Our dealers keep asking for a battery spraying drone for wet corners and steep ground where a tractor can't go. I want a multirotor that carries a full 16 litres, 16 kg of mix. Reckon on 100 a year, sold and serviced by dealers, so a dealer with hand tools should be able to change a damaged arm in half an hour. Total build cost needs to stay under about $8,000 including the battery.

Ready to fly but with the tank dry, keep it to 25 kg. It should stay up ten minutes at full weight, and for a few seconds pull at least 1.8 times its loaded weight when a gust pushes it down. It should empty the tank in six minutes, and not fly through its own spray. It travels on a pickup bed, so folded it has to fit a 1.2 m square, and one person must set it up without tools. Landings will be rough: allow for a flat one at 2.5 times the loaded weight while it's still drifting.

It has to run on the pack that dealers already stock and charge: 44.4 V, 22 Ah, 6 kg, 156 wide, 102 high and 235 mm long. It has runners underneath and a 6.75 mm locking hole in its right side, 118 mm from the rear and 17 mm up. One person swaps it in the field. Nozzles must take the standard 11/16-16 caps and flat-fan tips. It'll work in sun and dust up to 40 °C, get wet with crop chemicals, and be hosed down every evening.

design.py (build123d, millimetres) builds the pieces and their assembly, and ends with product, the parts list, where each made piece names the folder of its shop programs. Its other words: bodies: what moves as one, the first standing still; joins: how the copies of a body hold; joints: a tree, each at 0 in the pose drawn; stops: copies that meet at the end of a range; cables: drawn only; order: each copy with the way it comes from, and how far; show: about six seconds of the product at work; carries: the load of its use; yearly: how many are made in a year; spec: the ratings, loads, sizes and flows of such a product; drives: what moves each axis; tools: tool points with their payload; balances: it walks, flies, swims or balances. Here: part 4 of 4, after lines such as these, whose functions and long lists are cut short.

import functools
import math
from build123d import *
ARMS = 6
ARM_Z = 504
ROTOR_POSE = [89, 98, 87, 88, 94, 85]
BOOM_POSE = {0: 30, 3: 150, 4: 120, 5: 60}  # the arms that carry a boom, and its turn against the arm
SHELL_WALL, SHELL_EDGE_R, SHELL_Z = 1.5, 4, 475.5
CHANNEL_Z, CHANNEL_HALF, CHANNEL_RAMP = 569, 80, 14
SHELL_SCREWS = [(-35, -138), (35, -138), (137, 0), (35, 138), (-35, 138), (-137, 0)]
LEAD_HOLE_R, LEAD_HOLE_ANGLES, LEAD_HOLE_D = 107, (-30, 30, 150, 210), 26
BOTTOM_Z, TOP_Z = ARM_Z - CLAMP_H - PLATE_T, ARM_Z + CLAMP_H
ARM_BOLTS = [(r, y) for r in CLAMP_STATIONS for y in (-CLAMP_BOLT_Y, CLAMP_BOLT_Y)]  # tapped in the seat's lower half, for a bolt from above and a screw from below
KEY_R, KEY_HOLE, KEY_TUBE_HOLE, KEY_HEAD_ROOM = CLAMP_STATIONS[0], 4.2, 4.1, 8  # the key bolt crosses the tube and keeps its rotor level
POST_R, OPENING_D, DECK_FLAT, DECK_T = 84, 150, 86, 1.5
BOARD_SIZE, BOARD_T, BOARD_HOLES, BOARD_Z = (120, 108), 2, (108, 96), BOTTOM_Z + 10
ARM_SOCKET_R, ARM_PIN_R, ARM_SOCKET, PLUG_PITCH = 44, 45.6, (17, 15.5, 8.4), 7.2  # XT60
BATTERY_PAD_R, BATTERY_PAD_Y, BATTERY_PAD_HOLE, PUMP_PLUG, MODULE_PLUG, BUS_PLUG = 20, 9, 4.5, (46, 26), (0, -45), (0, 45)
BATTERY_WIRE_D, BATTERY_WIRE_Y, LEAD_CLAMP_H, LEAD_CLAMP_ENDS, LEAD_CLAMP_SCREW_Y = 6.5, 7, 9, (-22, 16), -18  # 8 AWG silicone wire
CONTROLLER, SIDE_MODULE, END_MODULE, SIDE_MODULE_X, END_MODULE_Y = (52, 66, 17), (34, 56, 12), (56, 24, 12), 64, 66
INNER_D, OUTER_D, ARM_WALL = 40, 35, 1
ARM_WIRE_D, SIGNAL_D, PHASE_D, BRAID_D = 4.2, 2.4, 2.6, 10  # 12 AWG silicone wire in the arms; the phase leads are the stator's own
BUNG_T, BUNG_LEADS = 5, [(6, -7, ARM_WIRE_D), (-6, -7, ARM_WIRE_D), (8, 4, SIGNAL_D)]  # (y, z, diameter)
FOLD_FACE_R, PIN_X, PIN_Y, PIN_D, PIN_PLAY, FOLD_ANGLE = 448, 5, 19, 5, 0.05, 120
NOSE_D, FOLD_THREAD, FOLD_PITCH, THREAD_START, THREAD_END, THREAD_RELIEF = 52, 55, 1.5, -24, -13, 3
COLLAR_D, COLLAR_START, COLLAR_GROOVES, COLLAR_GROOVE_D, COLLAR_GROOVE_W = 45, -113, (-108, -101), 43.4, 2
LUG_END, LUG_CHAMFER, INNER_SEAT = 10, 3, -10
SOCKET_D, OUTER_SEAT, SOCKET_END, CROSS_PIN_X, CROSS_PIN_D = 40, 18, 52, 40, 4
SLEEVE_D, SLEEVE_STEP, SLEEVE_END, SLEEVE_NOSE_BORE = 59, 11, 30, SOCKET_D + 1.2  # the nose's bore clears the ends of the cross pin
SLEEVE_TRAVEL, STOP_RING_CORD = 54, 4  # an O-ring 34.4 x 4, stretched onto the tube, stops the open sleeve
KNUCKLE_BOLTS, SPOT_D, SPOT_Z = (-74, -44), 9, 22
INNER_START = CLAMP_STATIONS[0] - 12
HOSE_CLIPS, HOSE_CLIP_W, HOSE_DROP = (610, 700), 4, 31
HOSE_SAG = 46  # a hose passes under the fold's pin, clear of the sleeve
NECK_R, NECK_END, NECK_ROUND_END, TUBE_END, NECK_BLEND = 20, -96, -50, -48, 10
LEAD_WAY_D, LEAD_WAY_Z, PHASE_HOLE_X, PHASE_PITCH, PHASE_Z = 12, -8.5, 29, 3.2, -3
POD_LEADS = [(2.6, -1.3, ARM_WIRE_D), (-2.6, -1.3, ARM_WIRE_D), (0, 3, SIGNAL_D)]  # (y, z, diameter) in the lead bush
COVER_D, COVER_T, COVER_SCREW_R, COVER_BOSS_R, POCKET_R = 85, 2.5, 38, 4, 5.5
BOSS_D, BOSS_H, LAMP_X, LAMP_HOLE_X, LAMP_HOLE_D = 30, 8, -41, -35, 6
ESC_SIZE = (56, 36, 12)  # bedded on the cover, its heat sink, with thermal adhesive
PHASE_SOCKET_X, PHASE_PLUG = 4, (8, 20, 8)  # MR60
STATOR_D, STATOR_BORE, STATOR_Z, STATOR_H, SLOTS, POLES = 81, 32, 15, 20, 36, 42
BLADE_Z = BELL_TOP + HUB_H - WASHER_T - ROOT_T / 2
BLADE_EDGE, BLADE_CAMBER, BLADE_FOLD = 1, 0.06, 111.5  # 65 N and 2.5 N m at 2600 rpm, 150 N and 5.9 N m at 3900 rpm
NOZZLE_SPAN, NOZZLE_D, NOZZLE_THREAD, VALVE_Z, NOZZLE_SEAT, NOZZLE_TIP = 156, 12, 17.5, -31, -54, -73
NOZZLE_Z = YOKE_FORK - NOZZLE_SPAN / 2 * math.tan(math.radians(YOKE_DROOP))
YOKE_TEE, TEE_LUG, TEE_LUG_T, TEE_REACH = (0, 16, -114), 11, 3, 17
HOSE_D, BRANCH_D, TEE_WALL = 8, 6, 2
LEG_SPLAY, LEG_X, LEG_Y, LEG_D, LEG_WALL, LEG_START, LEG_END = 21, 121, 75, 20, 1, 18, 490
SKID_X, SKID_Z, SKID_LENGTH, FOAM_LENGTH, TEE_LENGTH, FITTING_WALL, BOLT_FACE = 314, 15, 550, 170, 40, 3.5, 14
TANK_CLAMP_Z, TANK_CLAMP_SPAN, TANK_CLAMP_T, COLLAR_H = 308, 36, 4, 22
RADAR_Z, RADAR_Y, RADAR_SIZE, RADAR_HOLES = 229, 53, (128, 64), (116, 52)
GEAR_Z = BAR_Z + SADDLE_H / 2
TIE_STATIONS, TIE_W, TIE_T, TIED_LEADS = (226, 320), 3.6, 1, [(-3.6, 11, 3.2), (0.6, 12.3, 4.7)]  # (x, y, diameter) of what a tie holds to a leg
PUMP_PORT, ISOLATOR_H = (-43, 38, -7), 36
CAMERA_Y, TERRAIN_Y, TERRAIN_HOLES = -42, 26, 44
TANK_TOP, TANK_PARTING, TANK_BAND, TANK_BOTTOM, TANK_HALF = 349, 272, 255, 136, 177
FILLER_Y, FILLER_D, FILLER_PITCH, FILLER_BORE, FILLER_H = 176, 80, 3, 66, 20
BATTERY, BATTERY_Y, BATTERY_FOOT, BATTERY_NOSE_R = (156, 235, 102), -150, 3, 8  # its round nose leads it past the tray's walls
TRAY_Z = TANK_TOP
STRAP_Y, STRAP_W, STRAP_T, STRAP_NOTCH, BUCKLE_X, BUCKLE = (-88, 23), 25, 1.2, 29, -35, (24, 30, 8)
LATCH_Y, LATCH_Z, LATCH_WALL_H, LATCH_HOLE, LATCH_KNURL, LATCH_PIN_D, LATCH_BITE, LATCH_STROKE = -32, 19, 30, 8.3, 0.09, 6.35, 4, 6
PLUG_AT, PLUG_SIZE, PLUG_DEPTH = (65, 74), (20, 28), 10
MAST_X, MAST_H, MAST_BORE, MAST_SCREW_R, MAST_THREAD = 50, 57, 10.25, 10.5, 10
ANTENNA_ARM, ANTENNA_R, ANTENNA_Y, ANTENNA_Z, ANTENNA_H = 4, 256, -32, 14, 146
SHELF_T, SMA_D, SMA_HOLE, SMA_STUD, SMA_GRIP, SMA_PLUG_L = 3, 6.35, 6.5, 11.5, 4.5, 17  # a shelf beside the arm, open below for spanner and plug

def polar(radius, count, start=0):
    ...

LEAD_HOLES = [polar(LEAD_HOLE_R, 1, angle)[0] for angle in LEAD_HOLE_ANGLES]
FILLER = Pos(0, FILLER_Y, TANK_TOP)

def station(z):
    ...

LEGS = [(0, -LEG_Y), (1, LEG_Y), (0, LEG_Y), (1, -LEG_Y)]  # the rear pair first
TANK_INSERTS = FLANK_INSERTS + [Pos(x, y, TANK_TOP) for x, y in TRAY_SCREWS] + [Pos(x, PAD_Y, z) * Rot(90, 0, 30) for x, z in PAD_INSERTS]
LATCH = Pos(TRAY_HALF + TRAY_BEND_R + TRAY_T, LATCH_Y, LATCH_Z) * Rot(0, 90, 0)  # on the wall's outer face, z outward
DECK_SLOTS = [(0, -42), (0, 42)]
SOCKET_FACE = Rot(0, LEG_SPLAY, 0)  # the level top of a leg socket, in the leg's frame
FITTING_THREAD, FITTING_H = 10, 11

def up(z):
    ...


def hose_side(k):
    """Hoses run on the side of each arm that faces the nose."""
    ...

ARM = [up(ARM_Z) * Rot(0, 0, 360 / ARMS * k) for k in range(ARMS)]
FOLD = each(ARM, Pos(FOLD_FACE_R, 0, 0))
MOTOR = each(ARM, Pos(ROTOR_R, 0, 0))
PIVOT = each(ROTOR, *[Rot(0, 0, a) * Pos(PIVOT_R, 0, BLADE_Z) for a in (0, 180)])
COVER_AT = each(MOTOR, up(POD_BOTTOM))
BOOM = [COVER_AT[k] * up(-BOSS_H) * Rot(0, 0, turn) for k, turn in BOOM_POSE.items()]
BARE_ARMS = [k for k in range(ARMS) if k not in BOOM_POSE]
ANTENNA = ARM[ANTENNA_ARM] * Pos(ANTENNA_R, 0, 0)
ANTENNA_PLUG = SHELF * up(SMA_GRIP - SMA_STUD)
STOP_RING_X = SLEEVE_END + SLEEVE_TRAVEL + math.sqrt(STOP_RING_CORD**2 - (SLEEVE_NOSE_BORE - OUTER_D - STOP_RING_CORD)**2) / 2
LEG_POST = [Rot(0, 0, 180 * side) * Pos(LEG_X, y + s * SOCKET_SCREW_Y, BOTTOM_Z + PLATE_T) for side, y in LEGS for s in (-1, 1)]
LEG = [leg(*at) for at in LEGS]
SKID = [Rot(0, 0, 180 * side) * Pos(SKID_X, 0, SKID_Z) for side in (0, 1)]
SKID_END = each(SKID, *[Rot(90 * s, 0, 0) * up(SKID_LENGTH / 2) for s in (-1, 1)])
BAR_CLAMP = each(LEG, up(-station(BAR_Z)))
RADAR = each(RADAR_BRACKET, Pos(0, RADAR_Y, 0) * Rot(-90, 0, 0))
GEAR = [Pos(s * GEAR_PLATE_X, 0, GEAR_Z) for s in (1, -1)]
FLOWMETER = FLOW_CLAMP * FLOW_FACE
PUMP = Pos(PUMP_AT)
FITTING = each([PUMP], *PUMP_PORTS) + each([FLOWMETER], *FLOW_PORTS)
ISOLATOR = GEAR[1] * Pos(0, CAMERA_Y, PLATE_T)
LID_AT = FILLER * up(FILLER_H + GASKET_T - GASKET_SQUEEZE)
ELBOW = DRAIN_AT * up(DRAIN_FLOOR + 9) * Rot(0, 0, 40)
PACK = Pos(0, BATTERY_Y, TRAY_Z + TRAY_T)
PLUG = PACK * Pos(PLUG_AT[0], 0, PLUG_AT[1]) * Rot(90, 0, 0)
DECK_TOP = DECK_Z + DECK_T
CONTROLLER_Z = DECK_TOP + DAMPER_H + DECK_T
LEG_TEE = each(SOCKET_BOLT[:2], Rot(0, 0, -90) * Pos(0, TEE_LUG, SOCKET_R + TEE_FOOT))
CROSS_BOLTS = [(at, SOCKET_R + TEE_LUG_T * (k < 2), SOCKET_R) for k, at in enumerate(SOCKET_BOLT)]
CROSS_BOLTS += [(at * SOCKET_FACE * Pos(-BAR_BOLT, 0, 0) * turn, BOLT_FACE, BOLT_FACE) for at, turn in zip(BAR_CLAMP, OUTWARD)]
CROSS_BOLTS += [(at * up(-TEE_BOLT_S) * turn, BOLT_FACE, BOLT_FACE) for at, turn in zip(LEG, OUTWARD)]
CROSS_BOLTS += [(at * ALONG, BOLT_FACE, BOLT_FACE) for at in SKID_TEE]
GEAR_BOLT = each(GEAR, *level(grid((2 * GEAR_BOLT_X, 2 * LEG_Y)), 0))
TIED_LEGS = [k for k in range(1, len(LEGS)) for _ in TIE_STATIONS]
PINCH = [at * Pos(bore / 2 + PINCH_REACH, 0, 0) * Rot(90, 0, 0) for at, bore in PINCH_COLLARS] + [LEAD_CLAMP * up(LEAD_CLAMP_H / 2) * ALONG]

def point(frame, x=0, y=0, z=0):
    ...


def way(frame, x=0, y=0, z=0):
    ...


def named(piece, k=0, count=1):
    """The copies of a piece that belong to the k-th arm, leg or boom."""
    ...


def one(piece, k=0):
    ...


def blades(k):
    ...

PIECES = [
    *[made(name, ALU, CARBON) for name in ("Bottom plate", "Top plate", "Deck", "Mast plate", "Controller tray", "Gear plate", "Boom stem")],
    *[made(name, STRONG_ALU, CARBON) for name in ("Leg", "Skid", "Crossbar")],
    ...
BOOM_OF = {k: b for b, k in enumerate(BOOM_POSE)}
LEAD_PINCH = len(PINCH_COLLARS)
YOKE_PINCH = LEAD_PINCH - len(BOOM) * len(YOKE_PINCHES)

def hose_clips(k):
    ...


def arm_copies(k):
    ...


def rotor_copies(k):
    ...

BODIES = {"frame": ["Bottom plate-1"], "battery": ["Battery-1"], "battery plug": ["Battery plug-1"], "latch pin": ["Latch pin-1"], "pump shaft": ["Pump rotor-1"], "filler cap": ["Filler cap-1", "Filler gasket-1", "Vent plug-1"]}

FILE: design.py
JOINTS = [
    {"name": "pump", "type": "hinge", "on": "frame", "moves": "pump shaft", "at": point(PUMP), "axis": [1, 0, 0]},
    {"name": "battery", "type": "slide", "on": "frame", "moves": "battery", "at": point(PACK), "axis": [0, -1, 0], "range": [0, BATTERY[1]], "comes_out": True, "holds_by": ["Latch pin-1", "Battery-1"],
     "after": {"unplug": 2 * PLUG_DEPTH, "latch": LATCH_STROKE}},
    {"name": "latch", "type": "slide", "on": "frame", "moves": "latch pin", "at": point(up(TRAY_Z) * LATCH), "axis": [1, 0, 0], "range": [0, LATCH_STROKE], "holds_by": ["Latch body-1", "Latch pin-1"]},
    {"name": "unplug", "type": "slide", "on": "battery", "moves": "battery plug", "at": point(PLUG), "axis": [0, -1, 0], "range": [0, 2 * PLUG_DEPTH], "comes_out": True},
    {"name": "filler", "type": "screw", "on": "frame", "moves": "filler cap", "at": point(LID_AT), "axis": [0, 0, 1], "pitch": FILLER_PITCH, "range": [0, 1800], "comes_out": True},
]
STOPS = [{"joint": "battery", "at": 0, "between": ["Battery-1", "Battery tray-1"]}, {"joint": "unplug", "at": 0, "between": ["Battery plug-1", "Battery-1"]}]
STOPS += [{"joint": "latch", "at": at, "between": ["Latch pin-1", "Latch body-1"]} for at in (0, LATCH_STROKE)]
DRIVES = [{"joint": "pump", "by": ["Pump-1", "Pump rotor-1"], "rated": 0.25, "peak": 0.5, "speed": 18000}]
CLINCHED_BELOW, CLINCHED_ABOVE = named("Clinch nut", 0, ARMS) + named("Board standoff", 0, 4), named("Shell standoff", 0, len(SHELL_SCREWS))
JOINS = [[name, "Bottom plate-1", "press"] for name in CLINCHED_BELOW + CLINCHED_ABOVE] + [["Latch body-1", "Battery tray-1", "press"]]
JOINS += [[name, plate, "snap"] for name in named("Damper", 0, 4) for plate in ("Deck-1", "Controller tray-1")]
JOINS += [[name, "Tank-1", "press"] for name in named("Tank insert", 0, len(TANK_INSERTS))]
JOINS += [["Flight controller-1", "Controller tray-1", "glue"], *[[one(piece), "Deck-1", "glue"] for piece in ("Radio", "RTK receiver", "CAN hub", "Power module")]]  # double-sided foam tape
# The necks are spin-welded; the gasket is sprung in behind the cap's thread
JOINS += [["Filler neck-1", "Tank-1", "weld"], ["Outlet neck-1", "Tank-1", "weld"], ["Filler gasket-1", "Filler cap-1", "press"], ["Strainer-1", "Filler neck-1", "rests"]]
JOINS += [["Antenna clamp-1", one("Inner tube", ANTENNA_ARM), "clamp"], ["Flowmeter clamp-1", "Crossbar-1", "clamp"]]
JOINS += [["Radar bracket-1", "Leg-2", "clamp"], ["Radar bracket-2", "Leg-3", "clamp"]]
JOINS += [[name, "Lower shell-1", "snap"] for name in named("Lead grommet", 0, len(LEAD_HOLES))] + [[name, "Battery tray-1", "tie"] for name in named("Battery strap", 0, len(STRAP_Y))]  # buckled
JOINS += [[one("Cable tie", i), one("Leg", k), "tie"] for i, k in enumerate(TIED_LEGS)] + [[name, "Lower shell-1", "glue"] for name in named("Leg seal", 0, len(LEGS))]
for k in range(len(LEGS)):
    JOINS += [[one("Bar clamp", k), one("Leg", k), "clamp"], [one("Tank clamp", k), one("Leg", k), "clamp"], [one("Skid sleeve", k), one("Skid", k // 2), "glue"], [one("Skid plug", k), one("Skid", k // 2), "press"]]
for b in range(len(BOOM)):
    JOINS += [[one("Boom stem", b), one("Boom socket", b), "glue"], [one("Yoke", b), one("Boom stem", b), "clamp"], *[[name, one("Yoke", b), "clamp"] for name in named("Nozzle body", b, 2)]]

SLEEVE_TURNS = 360 * SLEEVE_TRAVEL / FOLD_PITCH


def stowing(k):
    """Sleeve off, propeller across its arm, and its blades laid back toward the fold."""
    n = k + 1
    return {f"lock {n}": SLEEVE_TURNS, f"rotor {n}": 90 - ROTOR_POSE[k], f"blade {n}a": 90, f"blade {n}b": -90}


for k in range(ARMS):
    n, following = k + 1, (k + 1) % ARMS
    BODIES |= {f"arm {n}": arm_copies(k), f"sleeve {n}": named("Lock sleeve", k), f"rotor {n}": rotor_copies(k), f"blade {n}a": blades(k)[:1], f"blade {n}b": blades(k)[1:]}
    JOINTS += [
        {"name": f"fold {n}", "type": "hinge", "on": "frame", "moves": f"arm {n}", "at": point(FOLD[k], PIN_X, PIN_Y), "axis": [0, 0, 1], "range": [0, FOLD_ANGLE], "after": stowing(k)},
        {"name": f"lock {n}", "type": "screw", "on": f"arm {n}", "moves": f"sleeve {n}", "at": point(FOLD[k]), "axis": way(ARM[k], 1), "pitch": FOLD_PITCH, "range": [0, SLEEVE_TURNS], "comes_out": True,
         "holds_by": [one("Fold ring", k), one("Lock sleeve", k)]},
        {"name": f"rotor {n}", "type": "hinge", "on": f"arm {n}", "moves": f"rotor {n}", "at": point(MOTOR[k], z=STATOR_Z), "axis": [0, 0, 1]},
    ]
    for i, letter in enumerate("ab"):
        JOINTS += [{"name": f"blade {n}{letter}", "type": "hinge", "on": f"rotor {n}", "moves": f"blade {n}{letter}", "at": point(PIVOT[2 * k + i]), "axis": [0, 0, 1], "range": [-BLADE_FOLD, BLADE_FOLD],
                    "holds_by": [one("Blade washer", 4 * k + 2 * i + 1), blades(k)[i]]}]
        STOPS += [{"joint": f"blade {n}{letter}", "at": s * BLADE_FOLD, "between": [blades(k)[i], one("Propeller hub", k)]} for s in (-1, 1)]
    STOPS += [{"joint": f"fold {n}", "at": 0, "between": [one("Outer knuckle", k), one("Inner knuckle", k)]}, {"joint": f"fold {n}", "at": FOLD_ANGLE, "between": [one("Pod cover", k), one("Stow clip", following)]}]
    STOPS += [{"joint": f"lock {n}", "at": 0, "between": [one("Lock sleeve", k), one("Outer knuckle", k)]}]
    DRIVES += [{"joint": f"rotor {n}", "by": [one("Stator", k), one("Magnet ring", k)], "rated": 3.4, "peak": 6.5, "speed": 23400}]
    JOINS += [[one(a, k), one(b, k), how] for a, b, how in (
        ("Inner tube", "Inner knuckle", "glue"), ("Outer tube", "Outer knuckle", "glue"), ("Fold pin", "Inner knuckle", "press"), ("Cross pin", "Outer knuckle", "press"), ("Arm grommet", "Inner tube", "press"),
        ("Pod cap", "Outer tube", "clamp"), ("Speed controller", "Pod cover", "glue"), ("Lamp", "Pod cover", "glue"), ("Stator", "Motor base", "glue"), ("Magnet ring", "Bell", "glue"),
        ("Motor shaft", "Bell", "press"), ("Arm seat", "Inner tube", "clamp"), ("Arm bung", "Inner tube", "press"), ("Sleeve stop", "Outer tube", "press"), ("Lead bush", "Pod", "press"), ("Phase bush", "Pod", "press"),
        ("Arm plug", "Arm socket", "press"), ("Phase plug", "Speed controller", "press"))]  # the plugs hold by their sprung pins
    JOINS += [[one("Shell seal", k), "Lower shell-1", "glue"], *[[one(piece, k), "Power board-1", "solder"] for piece in ("Arm socket", "Arm fuse")], *[[name, one("Outer tube", k), "clamp"] for name in hose_clips(k)]]
    JOINS += [[name, one("Motor base", k), how] for name, how in zip(named("Bearing outer ring", k, 2), ("press", "glue"))]


# ---------------------------------------------------------------- order of assembly
def put(names, frame=Pos(), toward=(0, 0, 1), travel=60):
    return {"put": [names] if isinstance(names, str) else names, "from": way(frame, *toward), "travel": travel}


def group(name, *steps):
    return {"group": name, "steps": list(steps)}


def first(name):
    return {"put": [name]}


UP, DOWN, OUT, IN, WORLD = (0, 0, 1), (0, 0, -1), (1, 0, 0), (-1, 0, 0), Pos()


def bolted(piece, nut, k, frame, travel):
    return [put(one(piece, k), frame, UP, travel), put(one(nut, k), frame, DOWN, travel / 3)]


def pinched(k):
    return bolted("Pinch screw", "Pinch nut", k, PINCH[k], 21)


def crossed(k):
    return bolted("Cross bolt", "Cross nut", k, CROSS_BOLTS[k][0], 36)


def boom_steps(b):
    steps = [first(one("Yoke", b)), put(one("Boom stem", b)), *pinched(YOKE_PINCH + 3 * b), put(one("Boom socket", b)), put(one("Boom tee", b), BOOM[b], (0, 1, 0)), put(one("Tee screw", b), BOOM[b], (0, 1, 0))]
    steps += [put(named(piece, b, 2), toward=DOWN) for piece in ("Nozzle body", "Tip screen", "Nozzle tip", "Nozzle cap")]
    return steps + pinched(YOKE_PINCH + 3 * b + 1) + pinched(YOKE_PINCH + 3 * b + 2)


def arm_steps(k):
    arm, n = ARM[k], k + 1
    bearings = list(zip(named("Bearing outer ring", k, 2), named("Bearing inner ring", k, 2)))
    pod = [first(one("Motor base", k)), put(list(bearings[0]), toward=DOWN), put(one("Bearing spacer", k)), put(one("Preload washer", k)), put(list(bearings[1])), put(one("Stator", k)),
           group(f"bell {n}", first(one("Bell", k)), put(one("Motor shaft", k)), put(one("Magnet ring", k), toward=DOWN)), put(f"@bell {n}"),
           put(one("Thrust washer", k), toward=DOWN), put(one("Shaft screw", k), toward=DOWN), put(one("Pod", k), toward=DOWN), put(named("Base screw", k, 4), toward=DOWN),
           put(one("Lead bush", k), arm, IN), put(one("Phase bush", k), toward=DOWN),
           group(f"cover {n}", first(one("Pod cover", k)), put(one("Speed controller", k)), put(one("Lamp", k), toward=DOWN), put(one("Phase plug", k), arm, IN, 8)),
           put(f"@cover {n}", toward=DOWN), put(named("Cover screw", k, 4), toward=DOWN)]
    if k in BARE_ARMS:
        pod += [put(one("Blanking screw", BARE_ARMS.index(k)), toward=DOWN)]
    else:
        pod += [group(f"boom {n}", *boom_steps(BOOM_OF[k])), put(f"@boom {n}", toward=DOWN)]
    steps = [first(one("Inner knuckle", k)), put(one("Fold ring", k), arm, OUT), put(one("Outer knuckle", k), arm, OUT), put(one("Fold pin", k)), put(one("Outer tube", k), arm, OUT), put(one("Cross pin", k)), put(one("Lock sleeve", k), arm, OUT, 360),
             *[put(name, arm, OUT, 250) for name in [one("Sleeve stop", k), *hose_clips(k)]], put(one("Inner tube", k), arm, IN, 120),
             put(one("Stow clip", k), toward=DOWN), put(named("Knuckle bolt", k, 2), travel=70), put(named("Knuckle nut", k, 2), toward=DOWN)]
    if k == ANTENNA_ARM:
        steps += [put("Antenna clamp-1", arm, IN, 220), *pinched(YOKE_PINCH - 1), put("Antenna-1"), put("Antenna nut-1", toward=DOWN), put("Antenna plug-1", toward=DOWN)]
    # The leads are drawn through bush, tubes and bung on the bench, and then get their plug
    return steps + [group(f"pod {n}", *pod), put(f"@pod {n}", arm, OUT), put(one("Pod cap", k)), put(named("Cap screw", k, 4) + named("Key screw", k)), put(one("Arm bung", k), arm, IN)]


def arm_fitting(k):
    """Each arm goes into its seat and is bolted and plugged by itself; it comes out the same way."""
    plug = {"put": named("Arm plug", k), "path": [way(ARM[k], 10), [0, 0, 14], way(ARM[k], -16), [0, 0, 40]]}
    return [put(one("Arm grommet", k)), group(f"arm {k + 1}", *arm_steps(k)), put(f"@arm {k + 1}", ARM[k], OUT, 90), put(one("Key bolt", k)), put(named("Arm bolt", k, len(ARM_BOLTS))), plug]


def trestle_steps(pair):
    """A crossbar with its two legs."""
    steps = [first(one("Crossbar", pair))] + ([put("Flowmeter clamp-1", toward=OUT, travel=300), *pinched(YOKE_PINCH - 2)] if pair == 0 else [])
    saddles = sorted((abs(at.position.X), k, math.copysign(1, at.position.X)) for k, at in enumerate(GEAR_BOLT) if k % 2 == pair)
    steps += [put(one("Plate saddle", k), toward=(side, 0, 0), travel=170) for _, k, side in saddles]
    for k in (2 * pair, 2 * pair + 1):
        steps += [put(one("Bar clamp", k), BAR_CLAMP[k] * SOCKET_FACE, OUT), *crossed(4 + k), put(one("Leg", k), LEG[k]), *pinched(k)]
        steps += [put(one("Radar bracket", k - 1), LEG[k], UP, 300), *pinched(7 + k)] if k in (1, 2) else []
        steps += [put(one("Tank clamp", k), LEG[k], UP, 200), *pinched(4 + k), put(one("Leg socket", k), LEG[k])]
        steps += ([put(one("Leg tee", k), LEG[k], OUT)] if pair == 0 else []) + crossed(k)
    return steps


def skid_steps(side):
    tees = [k for k, at in enumerate(LEGS) if at[0] == side]
    steps = [first(one("Skid", side))]
    for k in tees:
        steps += [put(one("Skid tee", k), SKID[side], (0, math.copysign(1, LEGS[k][1]), 0), 240), *crossed(12 + k)]
    for k in (2 * side, 2 * side + 1):
        steps += [put(one("Skid sleeve", k), SKID_END[k], UP, FOAM_LENGTH + 10), put(one("Skid plug", k), SKID_END[k])]
    return [group(f"skid {side + 1}", *steps), put(f"@skid {side + 1}", LEG[tees[0]], DOWN), *[step for k in tees for step in crossed(8 + k)]]


UNDERCARRIAGE = [
    first("Tank-1"), *[put(one("Tank insert", k), at, UP, 20) for k, at in enumerate(TANK_INSERTS)], put("Filler neck-1"), put("Outlet neck-1", toward=DOWN),
    group("tray", first("Battery tray-1"), put(["Latch body-1", "Latch pin-1"], toward=OUT)), put("@tray"), put(named("Tray screw", 0, 4)),
    put("Strainer-1"), group("filler", first("Filler cap-1"), put("Filler gasket-1", toward=DOWN), put("Vent plug-1")), put("@filler"),
    put("Outlet filter-1", toward=DOWN), put("Outlet cap-1", toward=DOWN), put(["Outlet nipple-1", "Outlet elbow-1"], toward=DOWN),
    group("rear legs", *trestle_steps(0)), put("@rear legs", toward=(0, -1, 0), travel=160), group("front legs", *trestle_steps(1)), put("@front legs", toward=(0, 1, 0), travel=220),
    *[put(named("Tank screw", k, 2), LEG[k], OUT) for k in range(len(LEGS))], *skid_steps(0), *skid_steps(1),
    group("pump", {"put": ["Pump-1", "Pump rotor-1"]}, put(named("Pump mount", 0, 4), toward=DOWN), put("Gear plate-1", toward=DOWN), put(named("Pump screw", 0, 4), toward=DOWN), *[put(one("Hose fitting", k), FITTING[k]) for k in range(2)]),
    {"put": ["@pump"], "path": [[0, 0, 3], [0, -260, 0]]},
    group("sensors", first("Gear plate-2"), put("Camera isolator-1"), put(named("Sensor screw", 0, 2), toward=DOWN), put("Camera-1"), put("Terrain radar-1", toward=DOWN), put(named("Sensor screw", 1, 2))),
    {"put": ["@sensors"], "path": [[0, 0, 16], [0, -260, 0]]}, put(named("Gear bolt", 0, 8), toward=DOWN),
    *[{"put": named("Gear nut", 0, 8)[i::2], "path": [[0, 0, 10], [0, 220 * side, 0]]} for i, side in enumerate((-1, 1))],
    put("Flowmeter-1", toward=(0, -1, 0)), put(named("Flowmeter screw", 0, 2), toward=(0, 1, 0), travel=12), *[put(one("Hose fitting", k), FITTING[k], UP, 15) for k in range(2, 5)],
    *[step for k in range(2) for step in (put(one("Obstacle radar", k), RADAR[k]), put(named("Radar screw", k, 4), RADAR[k]))],
    *[{"put": [name], "in_place": "tied"} for name in named("Cable tie", 0, len(TIED_LEGS))],
]
ORDER = [
    first("Bottom plate-1"), put(CLINCHED_BELOW, toward=DOWN), put(CLINCHED_ABOVE), put(named("Standoff", 0, ARMS)), put(named("Standoff screw", 0, ARMS), toward=DOWN),
    *[step for k in range(ARMS) for step in (put(one("Arm seat", k)), put(named("Seat screw", k, len(ARM_BOLTS)), toward=DOWN))],
    group("board", first("Power board-1"), put(named("Arm fuse", 0, ARMS)), put(named("Arm socket", 0, ARMS))), put("@board"), put(named("Board screw", 0, 4)),
    put("Lead clamp-1"), put("Lead clamp screw-1", toward=DOWN), *pinched(LEAD_PINCH),
    group("lower shell", first("Lower shell-1"), put(named("Lead grommet", 0, len(LEAD_HOLES)), toward=DOWN), put(named("Shell seal", 0, ARMS)), put(named("Leg seal", 0, len(LEGS)))),
    put("@lower shell", toward=DOWN), put(named("Shell screw", 0, len(SHELL_SCREWS)), toward=DOWN),
    group("undercarriage", *UNDERCARRIAGE), put("@undercarriage", toward=DOWN), put(named("Leg post", 0, len(LEG_POST))), put("Top plate-1"), put(named("Socket screw", 0, len(LEG_POST))),
    *[step for k in range(ARMS) for step in arm_fitting(k)],
    group("deck", first("Deck-1"), put(named("Damper", 0, 4)), put("Controller tray-1"),
          put(["Flight controller-1", "Radio-1", "RTK receiver-1", "CAN hub-1", "Power module-1"])), put("@deck"), put(named("Canopy post", 0, ARMS)),
    group("canopy", first("Canopy-1"), put(named("Mast ring", 0, 2)), put(named("GNSS mast", 0, 2)), put("Mast plate-1", toward=DOWN, travel=80), put(named("Mast screw", 0, 6), toward=DOWN), put(named("GNSS puck", 0, 2))),
    put("@canopy", travel=90), put(named("Sealing washer", 0, ARMS)), put(named("Canopy screw", 0, ARMS)),
    *[step for k in range(ARMS) for step in (put(one("Propeller hub", k)), put(named("Hub screw", k, 4)), put(named("Pivot bush", k, 2)), put(named("Wave washer", k, 2)), put(named("Blade washer", k, 4)[::2]),
                                             put(blades(k)), put(named("Blade washer", k, 4)[1::2]), put(one("Hub strap", k)), put(named("Blade bolt", k, 2)))],
    put("Battery-1", toward=(0, -1, 0), travel=260) | {"aside": {"Latch pin-1": [LATCH_STROKE, 0, 0]}}, *[{"put": named("Battery strap", k), "in_place": "threaded"} for k in range(2)], put("Battery plug-1", toward=(0, -1, 0)),
]


# ---------------------------------------------------------------- cables and hoses
def via(frame, *corners, body="frame"):
    return [(body, Vector(point(frame, *corner))) for corner in corners]


def cable(d, finish, corners, radius=None):
    """Straight runs between the corners, and a bend at each; bends that share a short run divide it."""
    radius = radius or 3.2 * d
    runs = [b - a for (_, a), (_, b) in zip(corners, corners[1:])]
    wanted = [0, *[radius * math.tan(math.radians(a.get_angle(b)) / 2) for a, b in zip(runs, runs[1:])], 0]
    fits = [min(1, run.length / max(a + b, 0.1)) for run, a, b in zip(runs, wanted, wanted[1:])]
    cuts = [cut * min(fits[max(k - 1, 0):k + 1]) for k, cut in enumerate(wanted)]
    through = []
    for k, run in enumerate(runs):
        ahead, spare = run.normalized(), run.length - cuts[k] - cuts[k + 1]
        ends = [(corners[k][0], corners[k][1] + ahead * cuts[k]), (corners[k + 1][0], corners[k + 1][1] - ahead * cuts[k + 1])]
        for body, at in ends if spare > d / 2 else [ends[k == len(runs) - 1]]:
            through.append([body, [round(v, 2) for v in at], [round(v, 4) for v in ahead]])
    return {"d": d, "finish": finish, "through": through}


RED, SHEATH, HOSE = "red rubber", "black rubber", "#f0f0e8 plastic"
LEAD_D, PUMP_LEAD_D, COAX_D = 3, 4.5, 1.8
BOARD_TOP, LEAD_Z, MODULE_Z, CONTROLLER_PORT_Z = BOARD_Z + BOARD_T, TOP_Z - 9, DECK_TOP + 7, CONTROLLER_Z + 6
SLOT_Y, MODULE_FACE, MODULE_TOP = DECK_SLOTS[1][1], END_MODULE_Y - END_MODULE[1] / 2, DECK_TOP + END_MODULE[2]
ESC_END, WAVE = ESC_SIZE[0] / 2, 29
BRAID_WAY = [(KNUCKLE_BOLTS[0] - 14, 8), (KNUCKLE_BOLTS[1] + 4, 8), (INNER_SEAT, 5.5), (OUTER_SEAT, 5.5), (CROSS_PIN_X - 4, 8), (SOCKET_END, 8)]  # (x, y), on the hinge's side of bolts and pin
BRAID_LANES = [(0, -2.15), (0, 2.15), (2.6, 0)]
LOOP_Z, LOOP_X, LOOP_Y = MODULE_TOP + 6.5, (84, 116), 28
LEAD_WAYS = [Rot(0, 0, angle) for angle in LEAD_HOLE_ANGLES]  # rear right, front right, front left, rear left


def across_fold(k, y=0, z=0):
    return [corner for x, aside in BRAID_WAY for corner in via(FOLD[k], (x, aside + y, z), body="frame" if x < 0 else f"arm {k + 1}")]


def along_arm(k, lane):
    """From the bung to the speed controller. Waves store 55 of slack, of which the fold draws less than 30."""
    outer, (y, z, _), (end_y, end_z, _) = f"arm {k + 1}", BUNG_LEADS[lane], POD_LEADS[lane]
    end = (end_y, LEAD_WAY_Z + end_z)

    def waves(start, count):
        return [(start + WAVE * i, 2.3 * end_y, (-11, 9)[i % 2]) for i in range(count)]

    return (via(ARM[k], (INNER_START - 8, y, z), (KEY_R + 8, y, z), *waves(KEY_R + 8 + WAVE, 7)) + across_fold(k, *BRAID_LANES[lane]) + via(FOLD[k], *waves(SOCKET_END + WAVE, 7), body=outer)
            + via(MOTOR[k], (TUBE_END - 14, *end), (-ESC_END, *end), body=outer))


def phase_lead(k, r):
    """Three quarters of a turn round the pod: with the cover 100 below it, a hand reaches the plug."""
    loop = [(x, y, PHASE_Z) for x, y in polar(r / math.cos(math.pi / 8), 8, 22.5)[5::-1]]
    return cable(PHASE_D, SHEATH, via(MOTOR[k], (PHASE_SOCKET_X - PHASE_PLUG[0], -r, PHASE_Z), *loop, (r, 0, PHASE_Z), (r, 0, STATOR_Z - 3), body=f"arm {k + 1}"))


def arm_cables(k):
    outer, plug_end, plug_z = f"arm {k + 1}", ARM_SOCKET_R + ARM_SOCKET[0] + 10, BOARD_TOP + ARM_SOCKET[2] / 2 - ARM_Z
    cables = [cable(ARM_WIRE_D, colour, via(ARM[k], (plug_end, side * PLUG_PITCH / 2, plug_z), (plug_end + 8, side * PLUG_PITCH / 2, plug_z)) + along_arm(k, lane))
              for lane, (side, colour) in enumerate(((1, RED), (-1, SHEATH)))]
    face, x = (1 if k < 3 else -1), (15, 9, -15)[k % 3]
    start = via(Rot(0, 0, 90 - 90 * face), (x, CONTROLLER[1] / 2, CONTROLLER_PORT_Z), (x, SLOT_Y - 1, CONTROLLER_PORT_Z), (x, SLOT_Y - 1, LEAD_Z - 4))
    cables += [cable(SIGNAL_D, SHEATH, start + via(ARM[k], (plug_end, 6, 10)) + along_arm(k, 2))]
    cables += [cable(BRAID_D, SHEATH, across_fold(k))]  # a braided sleeve on heat-shrink tube: it guards the three leads, and is stiff enough to push them back in
    cables += [phase_lead(k, PHASE_HOLE_X + i * PHASE_PITCH) for i in (-1, 0, 1)]
    return cables + [cable(COAX_D, SHEATH, via(COVER_AT[k], (-ESC_END, 0, 8.5), (LAMP_HOLE_X, 0, 8.5), (LAMP_HOLE_X, 0, COVER_T), body=outer))]


def gnss_lead(side, *loop):
    """Its loop lets the canopy rise 250 before the plug is undone."""
    start, top = (SIDE_MODULE_X, side * LOOP_Y / 2), CHANNEL_Z - 11
    return cable(COAX_D, SHEATH, via(WORLD, (*start, MODULE_TOP), (*start, LOOP_Z), *loop, (side * LOOP_X[1], 0, top), (side * MAST_X, 0, top), (side * MAST_X, 0, CHANNEL_Z + MAST_H + 1 - MAST_THREAD)))


def into_body(hole, y, z=LEAD_Z):
    """Up through a lead grommet and inward, past the standoff."""
    return via(LEAD_WAYS[hole], (LEAD_HOLE_R, y, SHELL_Z - 20), (LEAD_HOLE_R, y, z), (POST_R - 16, y, z))


def up_leg(k, low, lane=0):
    """Tied to a leg from one station up, on the side that faces the other trestle."""
    side = -math.copysign(1, LEGS[k][1])
    x, y, _ = TIED_LEADS[lane]
    clear = [(-7 + 4 * lane, side * 15.5, -s) for s in (low, station(RADAR_Z) + 16, station(RADAR_Z) - 16, station(TANK_CLAMP_Z) + 16, station(TANK_CLAMP_Z) - 25) if s <= low]
    tied = [(x, side * y, -s + end * TIE_W) for s in TIE_STATIONS if s < low for end in (-1, 1)]
    return via(LEG[k], *sorted(clear + tied, key=lambda corner: corner[2]))


def to_hub(x):
    return via(WORLD, (x, SLOT_Y + 2.5, LEAD_Z), (x, SLOT_Y + 2.5, MODULE_Z), (x, MODULE_FACE, MODULE_Z))

def battery_lead(side, colour, curl):
    y = side * BATTERY_WIRE_Y
    start = via(PLUG, (PLUG_SIZE[0] / 2, y, 16), (curl[0] - PLUG_AT[0], y, 16), body="battery plug")
    inside = via(LEAD_WAYS[0], (LEAD_HOLE_R, y, BOARD_TOP + 20), (POST_R - 20, side * BATTERY_PAD_Y, BOARD_TOP + 20), (BATTERY_PAD_R, side * BATTERY_PAD_Y, BOARD_TOP + 20), (BATTERY_PAD_R, side * BATTERY_PAD_Y, BOARD_TOP))
    return cable(BATTERY_WIRE_D, colour, start + via(WORLD, curl) + via(LEAD_WAYS[0], (LEAD_HOLE_R, y, curl[2])) + inside)


def radar_lead(k, on_leg, hole, x):
    gland = -RADAR_SIZE[0] / 2 - 3
    return cable(LEAD_D, SHEATH, via(RADAR[k], (gland, 0, 12), (gland - 12, 0, 12), (gland - 4, 40, 12), (-15, 40, -30), (2, 40, -RADAR_Y - 16)) + up_leg(on_leg, station(RADAR_Z)) + into_body(hole, 7) + to_hub(x))


def feed_hose(k, corners):
    """From the flowmeter, up the front of a rear leg to its tee."""
    front, clamp = -math.copysign(1, LEGS[k][1]), station(TANK_CLAMP_Z)
    start = via(FITTING[3 - k], (0, 0, FITTING_H), (0, 0, FITTING_H + 30))
    return cable(HOSE_D, HOSE, start + via(WORLD, *corners) + via(LEG[k], (4, front * 19, -clamp - 20), (4, front * 19, -clamp + 30)) + via(LEG_TEE[k], (0, 70, 0), (0, TEE_REACH, 0)), 120)


def boom_hoses(k):
    """From a leg tee along the arm to its boom, then to both nozzles. It crosses the fold on the pin's axis, so that folding only bends it."""
    b, side, outer = BOOM_OF[k], hose_side(k), f"arm {k + 1}"
    tee, end = LEG_TEE[side < 0], side * (1 if k > 3 else -1)
    clipped = (OUTER_D / 2 + 1 + HOSE_D / 2) * Vector(side, 0).rotate(Axis.Z, -side * HOSE_DROP)
    y, z, beside = clipped.X, clipped.Y, side * SLEEVE_D / 2
    corners = via(tee, (end * TEE_REACH, 0, 0), (end * 60, 0, 0)) + via(ARM[k], (230, beside, -36), (ANTENNA_R + 24, beside, -32)) + via(FOLD[k], (COLLAR_START, PIN_Y, -32), (PIN_X - 60, PIN_Y, -HOSE_SAG))
    corners += via(FOLD[k], (PIN_X + 60, PIN_Y, -HOSE_SAG), (STOP_RING_X + 20, y, -36), body=outer) + via(ARM[k], (HOSE_CLIPS[0] - 15, y, z), (HOSE_CLIPS[1] + 16, y, z), body=outer)
    corners += via(MOTOR[k], (-62, y, -37), body=outer) + via(BOOM[b], (0, YOKE_TEE[1], -9), (0, YOKE_TEE[1], YOKE_TEE[2] + TEE_REACH), body=outer)
    arcs = [via(BOOM[b], (s * TEE_REACH, *YOKE_TEE[1:]), (s * 34, *YOKE_TEE[1:]), (s * NOZZLE_SPAN / 2, 0, YOKE_TEE[2] + 2), (s * NOZZLE_SPAN / 2, 0, NOZZLE_Z + 10), body=outer) for s in (-1, 1)]
    return [cable(HOSE_D, HOSE, corners), *[cable(BRANCH_D, HOSE, arc, 24) for arc in arcs]]


# Rails: the 12S pack gives 44.4 V (50.4 V full) through its own fuse, its anti-spark plug and two 8 AWG leads to the power board.
# The pack measures its current and charge, and reports them over the plug's signal pins, through the power module, to the flight controller.
# A loaded hover takes 110 A. Each speed controller is set to draw 60 A at most; the flight controller holds the six to 300 A, which lifts twice the weight, and allows either peak for five seconds.
#   44.4 V: six 60 A fuses, XT60 sockets and 12 AWG pairs to the speed controllers (18 A each in hover); three phase leads from each, through an MR60 plug, to its stator
#   44.4 V, 5 A fuse: the pump with its own driver (2.5 A); its PWM comes from the hub across the board, in the same three-core lead
#   44.4 V, 3 A fuse: the power module, which feeds only what lies under the canopy: two 5 V 3 A rails for the flight controller and RTK receiver, 12 V 1 A for the radio
#   12 V from the board's converter, with a 2 A fuse before and after it: the hub, and from its fused ports the three radars, the camera and the flowmeter (5 V)
#   5 V from each speed controller: its lamp
# Signals: flight controller to six speed controllers (PWM), hub, radio and RTK receiver; radars (CAN), flowmeter (pulses) and camera to the hub; video from there to the radio; coax to the three aerials.
# The rotors have no brakes or encoders. A kill command over the radio stops them; pulling the battery plug cuts everything.
CABLES = [
    battery_lead(1, SHEATH, (112, -135, 366)), battery_lead(-1, SHEATH, (100, -132, 374)),
    cable(SIGNAL_D, SHEATH, via(PLUG, (PLUG_SIZE[0] / 2, 0, 7), (30, 0, 7), body="battery plug") + via(WORLD, (92, -126, 384)) + via(LEAD_WAYS[0], (LEAD_HOLE_R - 7, 5, 384), (LEAD_HOLE_R - 7, 5, LEAD_Z + 3), (POST_R, -9, LEAD_Z + 3))
          + via(WORLD, (21, -SLOT_Y - 2.5, LEAD_Z + 3), (21, -SLOT_Y - 2.5, MODULE_Z), (21, -MODULE_FACE, MODULE_Z))),
    *[lead for k in range(ARMS) for lead in arm_cables(k)],
    cable(LEAD_D, RED, via(WORLD, (*MODULE_PLUG, BOARD_TOP), (0, -SLOT_Y - 2.5, LEAD_Z), (0, -SLOT_Y - 2.5, MODULE_Z), (0, -MODULE_FACE, MODULE_Z))),
    cable(LEAD_D, RED, via(WORLD, (*BUS_PLUG, BOARD_TOP)) + to_hub(0)),
    *[cable(LEAD_D, SHEATH, via(Rot(0, 0, turn), (0, half, CONTROLLER_PORT_Z + 7), (0, reach, CONTROLLER_PORT_Z + 7), (0, reach, MODULE_TOP)))
      for turn, half, reach in [(a, CONTROLLER[1] / 2, END_MODULE_Y) for a in (0, 180)] + [(a, CONTROLLER[0] / 2, SIDE_MODULE_X) for a in (90, 270)]],
    *[cable(LEAD_D, colour, via(WORLD, (-END_MODULE[0] / 2, side * END_MODULE_Y, MODULE_Z), (-SIDE_MODULE_X, side * END_MODULE_Y, MODULE_Z), (-SIDE_MODULE_X, side * SIDE_MODULE[1] / 2, MODULE_Z)))
      for side, colour in ((-1, RED), (1, SHEATH))],
    gnss_lead(1, (LOOP_X[1], LOOP_Y / 2, LOOP_Z), (LOOP_X[1], -LOOP_Y, LOOP_Z), (LOOP_X[0], -LOOP_Y, LOOP_Z), (LOOP_X[0], LOOP_Y, LOOP_Z + 3), (LOOP_X[1], LOOP_Y, LOOP_Z + 5)),
    gnss_lead(-1, (MAST_X, -2 * LOOP_Y, LOOP_Z), (-MAST_X, -2 * LOOP_Y, LOOP_Z), (-SIDE_MODULE_X, -LOOP_Y, LOOP_Z), (-LOOP_X[1], -LOOP_Y, LOOP_Z)),
    cable(COAX_D, SHEATH, via(ANTENNA_PLUG, (0, 0, -SMA_PLUG_L), (0, 0, -SMA_PLUG_L - 8)) + via(ANTENNA, (-38, -23, -18), (-78, -10, -36)) + into_body(3, -3.5)[:2] + via(LEAD_WAYS[3], (POST_R + 4, -9, LEAD_Z + 3))
          + via(WORLD, (-21, -SLOT_Y, LEAD_Z + 3), (-21, -SLOT_Y, MODULE_Z), (-56, -SLOT_Y, MODULE_Z), (-56, -SIDE_MODULE[1] / 2, MODULE_Z))),
    radar_lead(0, 1, 3, -5), radar_lead(1, 2, 1, 19),
    cable(LEAD_D, SHEATH, via(ISOLATOR, (36, 0, ISOLATOR_H + 10), (72, 0, ISOLATOR_H + 6), (72, 24, 22), (-76, 28, 26)) + up_leg(3, 370) + into_body(2, -7) + to_hub(-19)),
    cable(LEAD_D, SHEATH, via(GEAR[1], (-31, TERRAIN_Y, -6), (-80, TERRAIN_Y, -6), (-92, 56, 25)) + up_leg(3, 370, 1) + into_body(2, 7) + to_hub(-10)),
    cable(LEAD_D, SHEATH, via(FLOWMETER, (0, 14, 0), (0, 14, -14)) + via(WORLD, (-30, -LEG_Y, GEAR_Z + 10), (-105, -LEG_Y, GEAR_Z + 13), (-240, -LEG_Y + 8, GEAR_Z + 13)) + up_leg(1, 380, 1) + into_body(3, -7) + to_hub(5)),
    cable(PUMP_LEAD_D, SHEATH, via(PUMP, (55, 0, -20), (98, 0, -20), (103, 70, -8)) + up_leg(2, 360, 1) + into_body(1, -7, LEAD_Z - 5)[:2] + via(LEAD_WAYS[1], (POST_R - 8, -7, LEAD_Z - 5)) + via(WORLD, (*PUMP_PLUG, LEAD_Z - 5), (*PUMP_PLUG, BOARD_TOP))),
    # Liquid: tank, filter, pump, flowmeter, a tee on each rear leg, four booms
    cable(HOSE_D, HOSE, via(ELBOW, (20, 0, 13), (52, 0, 13)) + via(WORLD, (72, -144, 84), (134, -144, 88)) + via(FITTING[0], (0, 0, FITTING_H + 22), (0, 0, FITTING_H)), 30),
    cable(HOSE_D, HOSE, via(FITTING[1], (0, 0, FITTING_H), (0, 0, FITTING_H + 28)) + via(WORLD, (52, 47, 116)) + via(FITTING[4], (0, 0, FITTING_H + 27), (0, 0, FITTING_H))),
    feed_hose(0, [(150, -106, 28), (230, -104, 54), (246, -62, 104), (240, -52, 160)]), feed_hose(1, [(-185, -104, 136), (-266, -100, 186), (-236, -56, 246)]),
    *[hose for k in BOOM_POSE for hose in boom_hoses(k)],
]


def spin(turns):
    return {f"rotor {k + 1}": 360 * turns * (-1) ** k for k in range(ARMS)}


def stowed():
    """Rotors run out, blades are laid back and sleeves slide off, ready to fold."""
    return {joint: value + spin(8).get(joint, 0) for k in range(ARMS) for joint, value in stowing(k).items()}


product = {
    "name": "Spraying hexacopter, 16 litres",
    "yearly": 100,
    "pieces": {name: entry for piece in PIECES for name, entry in piece.items()},
    "bodies": BODIES,
    "joins": JOINS,
    "joints": JOINTS,
    "stops": STOPS,
    "drives": DRIVES,
    "tools": [{"on": "Tank-1", "at": [0, 0, TANK_BAND], "payload_kg": 16}],
    "balances": True,
    "cables": CABLES,
    "order": ORDER,
    "show": [
        {"move": spin(1) | {"pump": 360}, "seconds": 1},
        {"move": spin(7) | {"pump": 2520}, "seconds": 2.2, "steady": True},
        {"move": stowed(), "seconds": 1.3},
        {"move": {f"fold {k + 1}": FOLD_ANGLE for k in range(ARMS)}, "seconds": 2},
    ],
    "carries": [{"on": ["Tank-1"], "newtons": 160}, {"on": ["Battery tray-1"], "newtons": 60}],
    "spec": {
        "grams": 22000,
        "volts": 44.4, "watts": 4900, "run_hours": 0.17,
        "flows": [{"of": "water", "bar": 0.03, "in": point(FILLER, z=-60), "out": point(ELBOW, 17, 0, 13), "bore": 6}],
        "loads": [{"on": "Propeller hub-1", "newtons": 150, "way": [0, 0, 1], "at": point(MOTOR[0], z=BLADE_Z)}],
    },
}
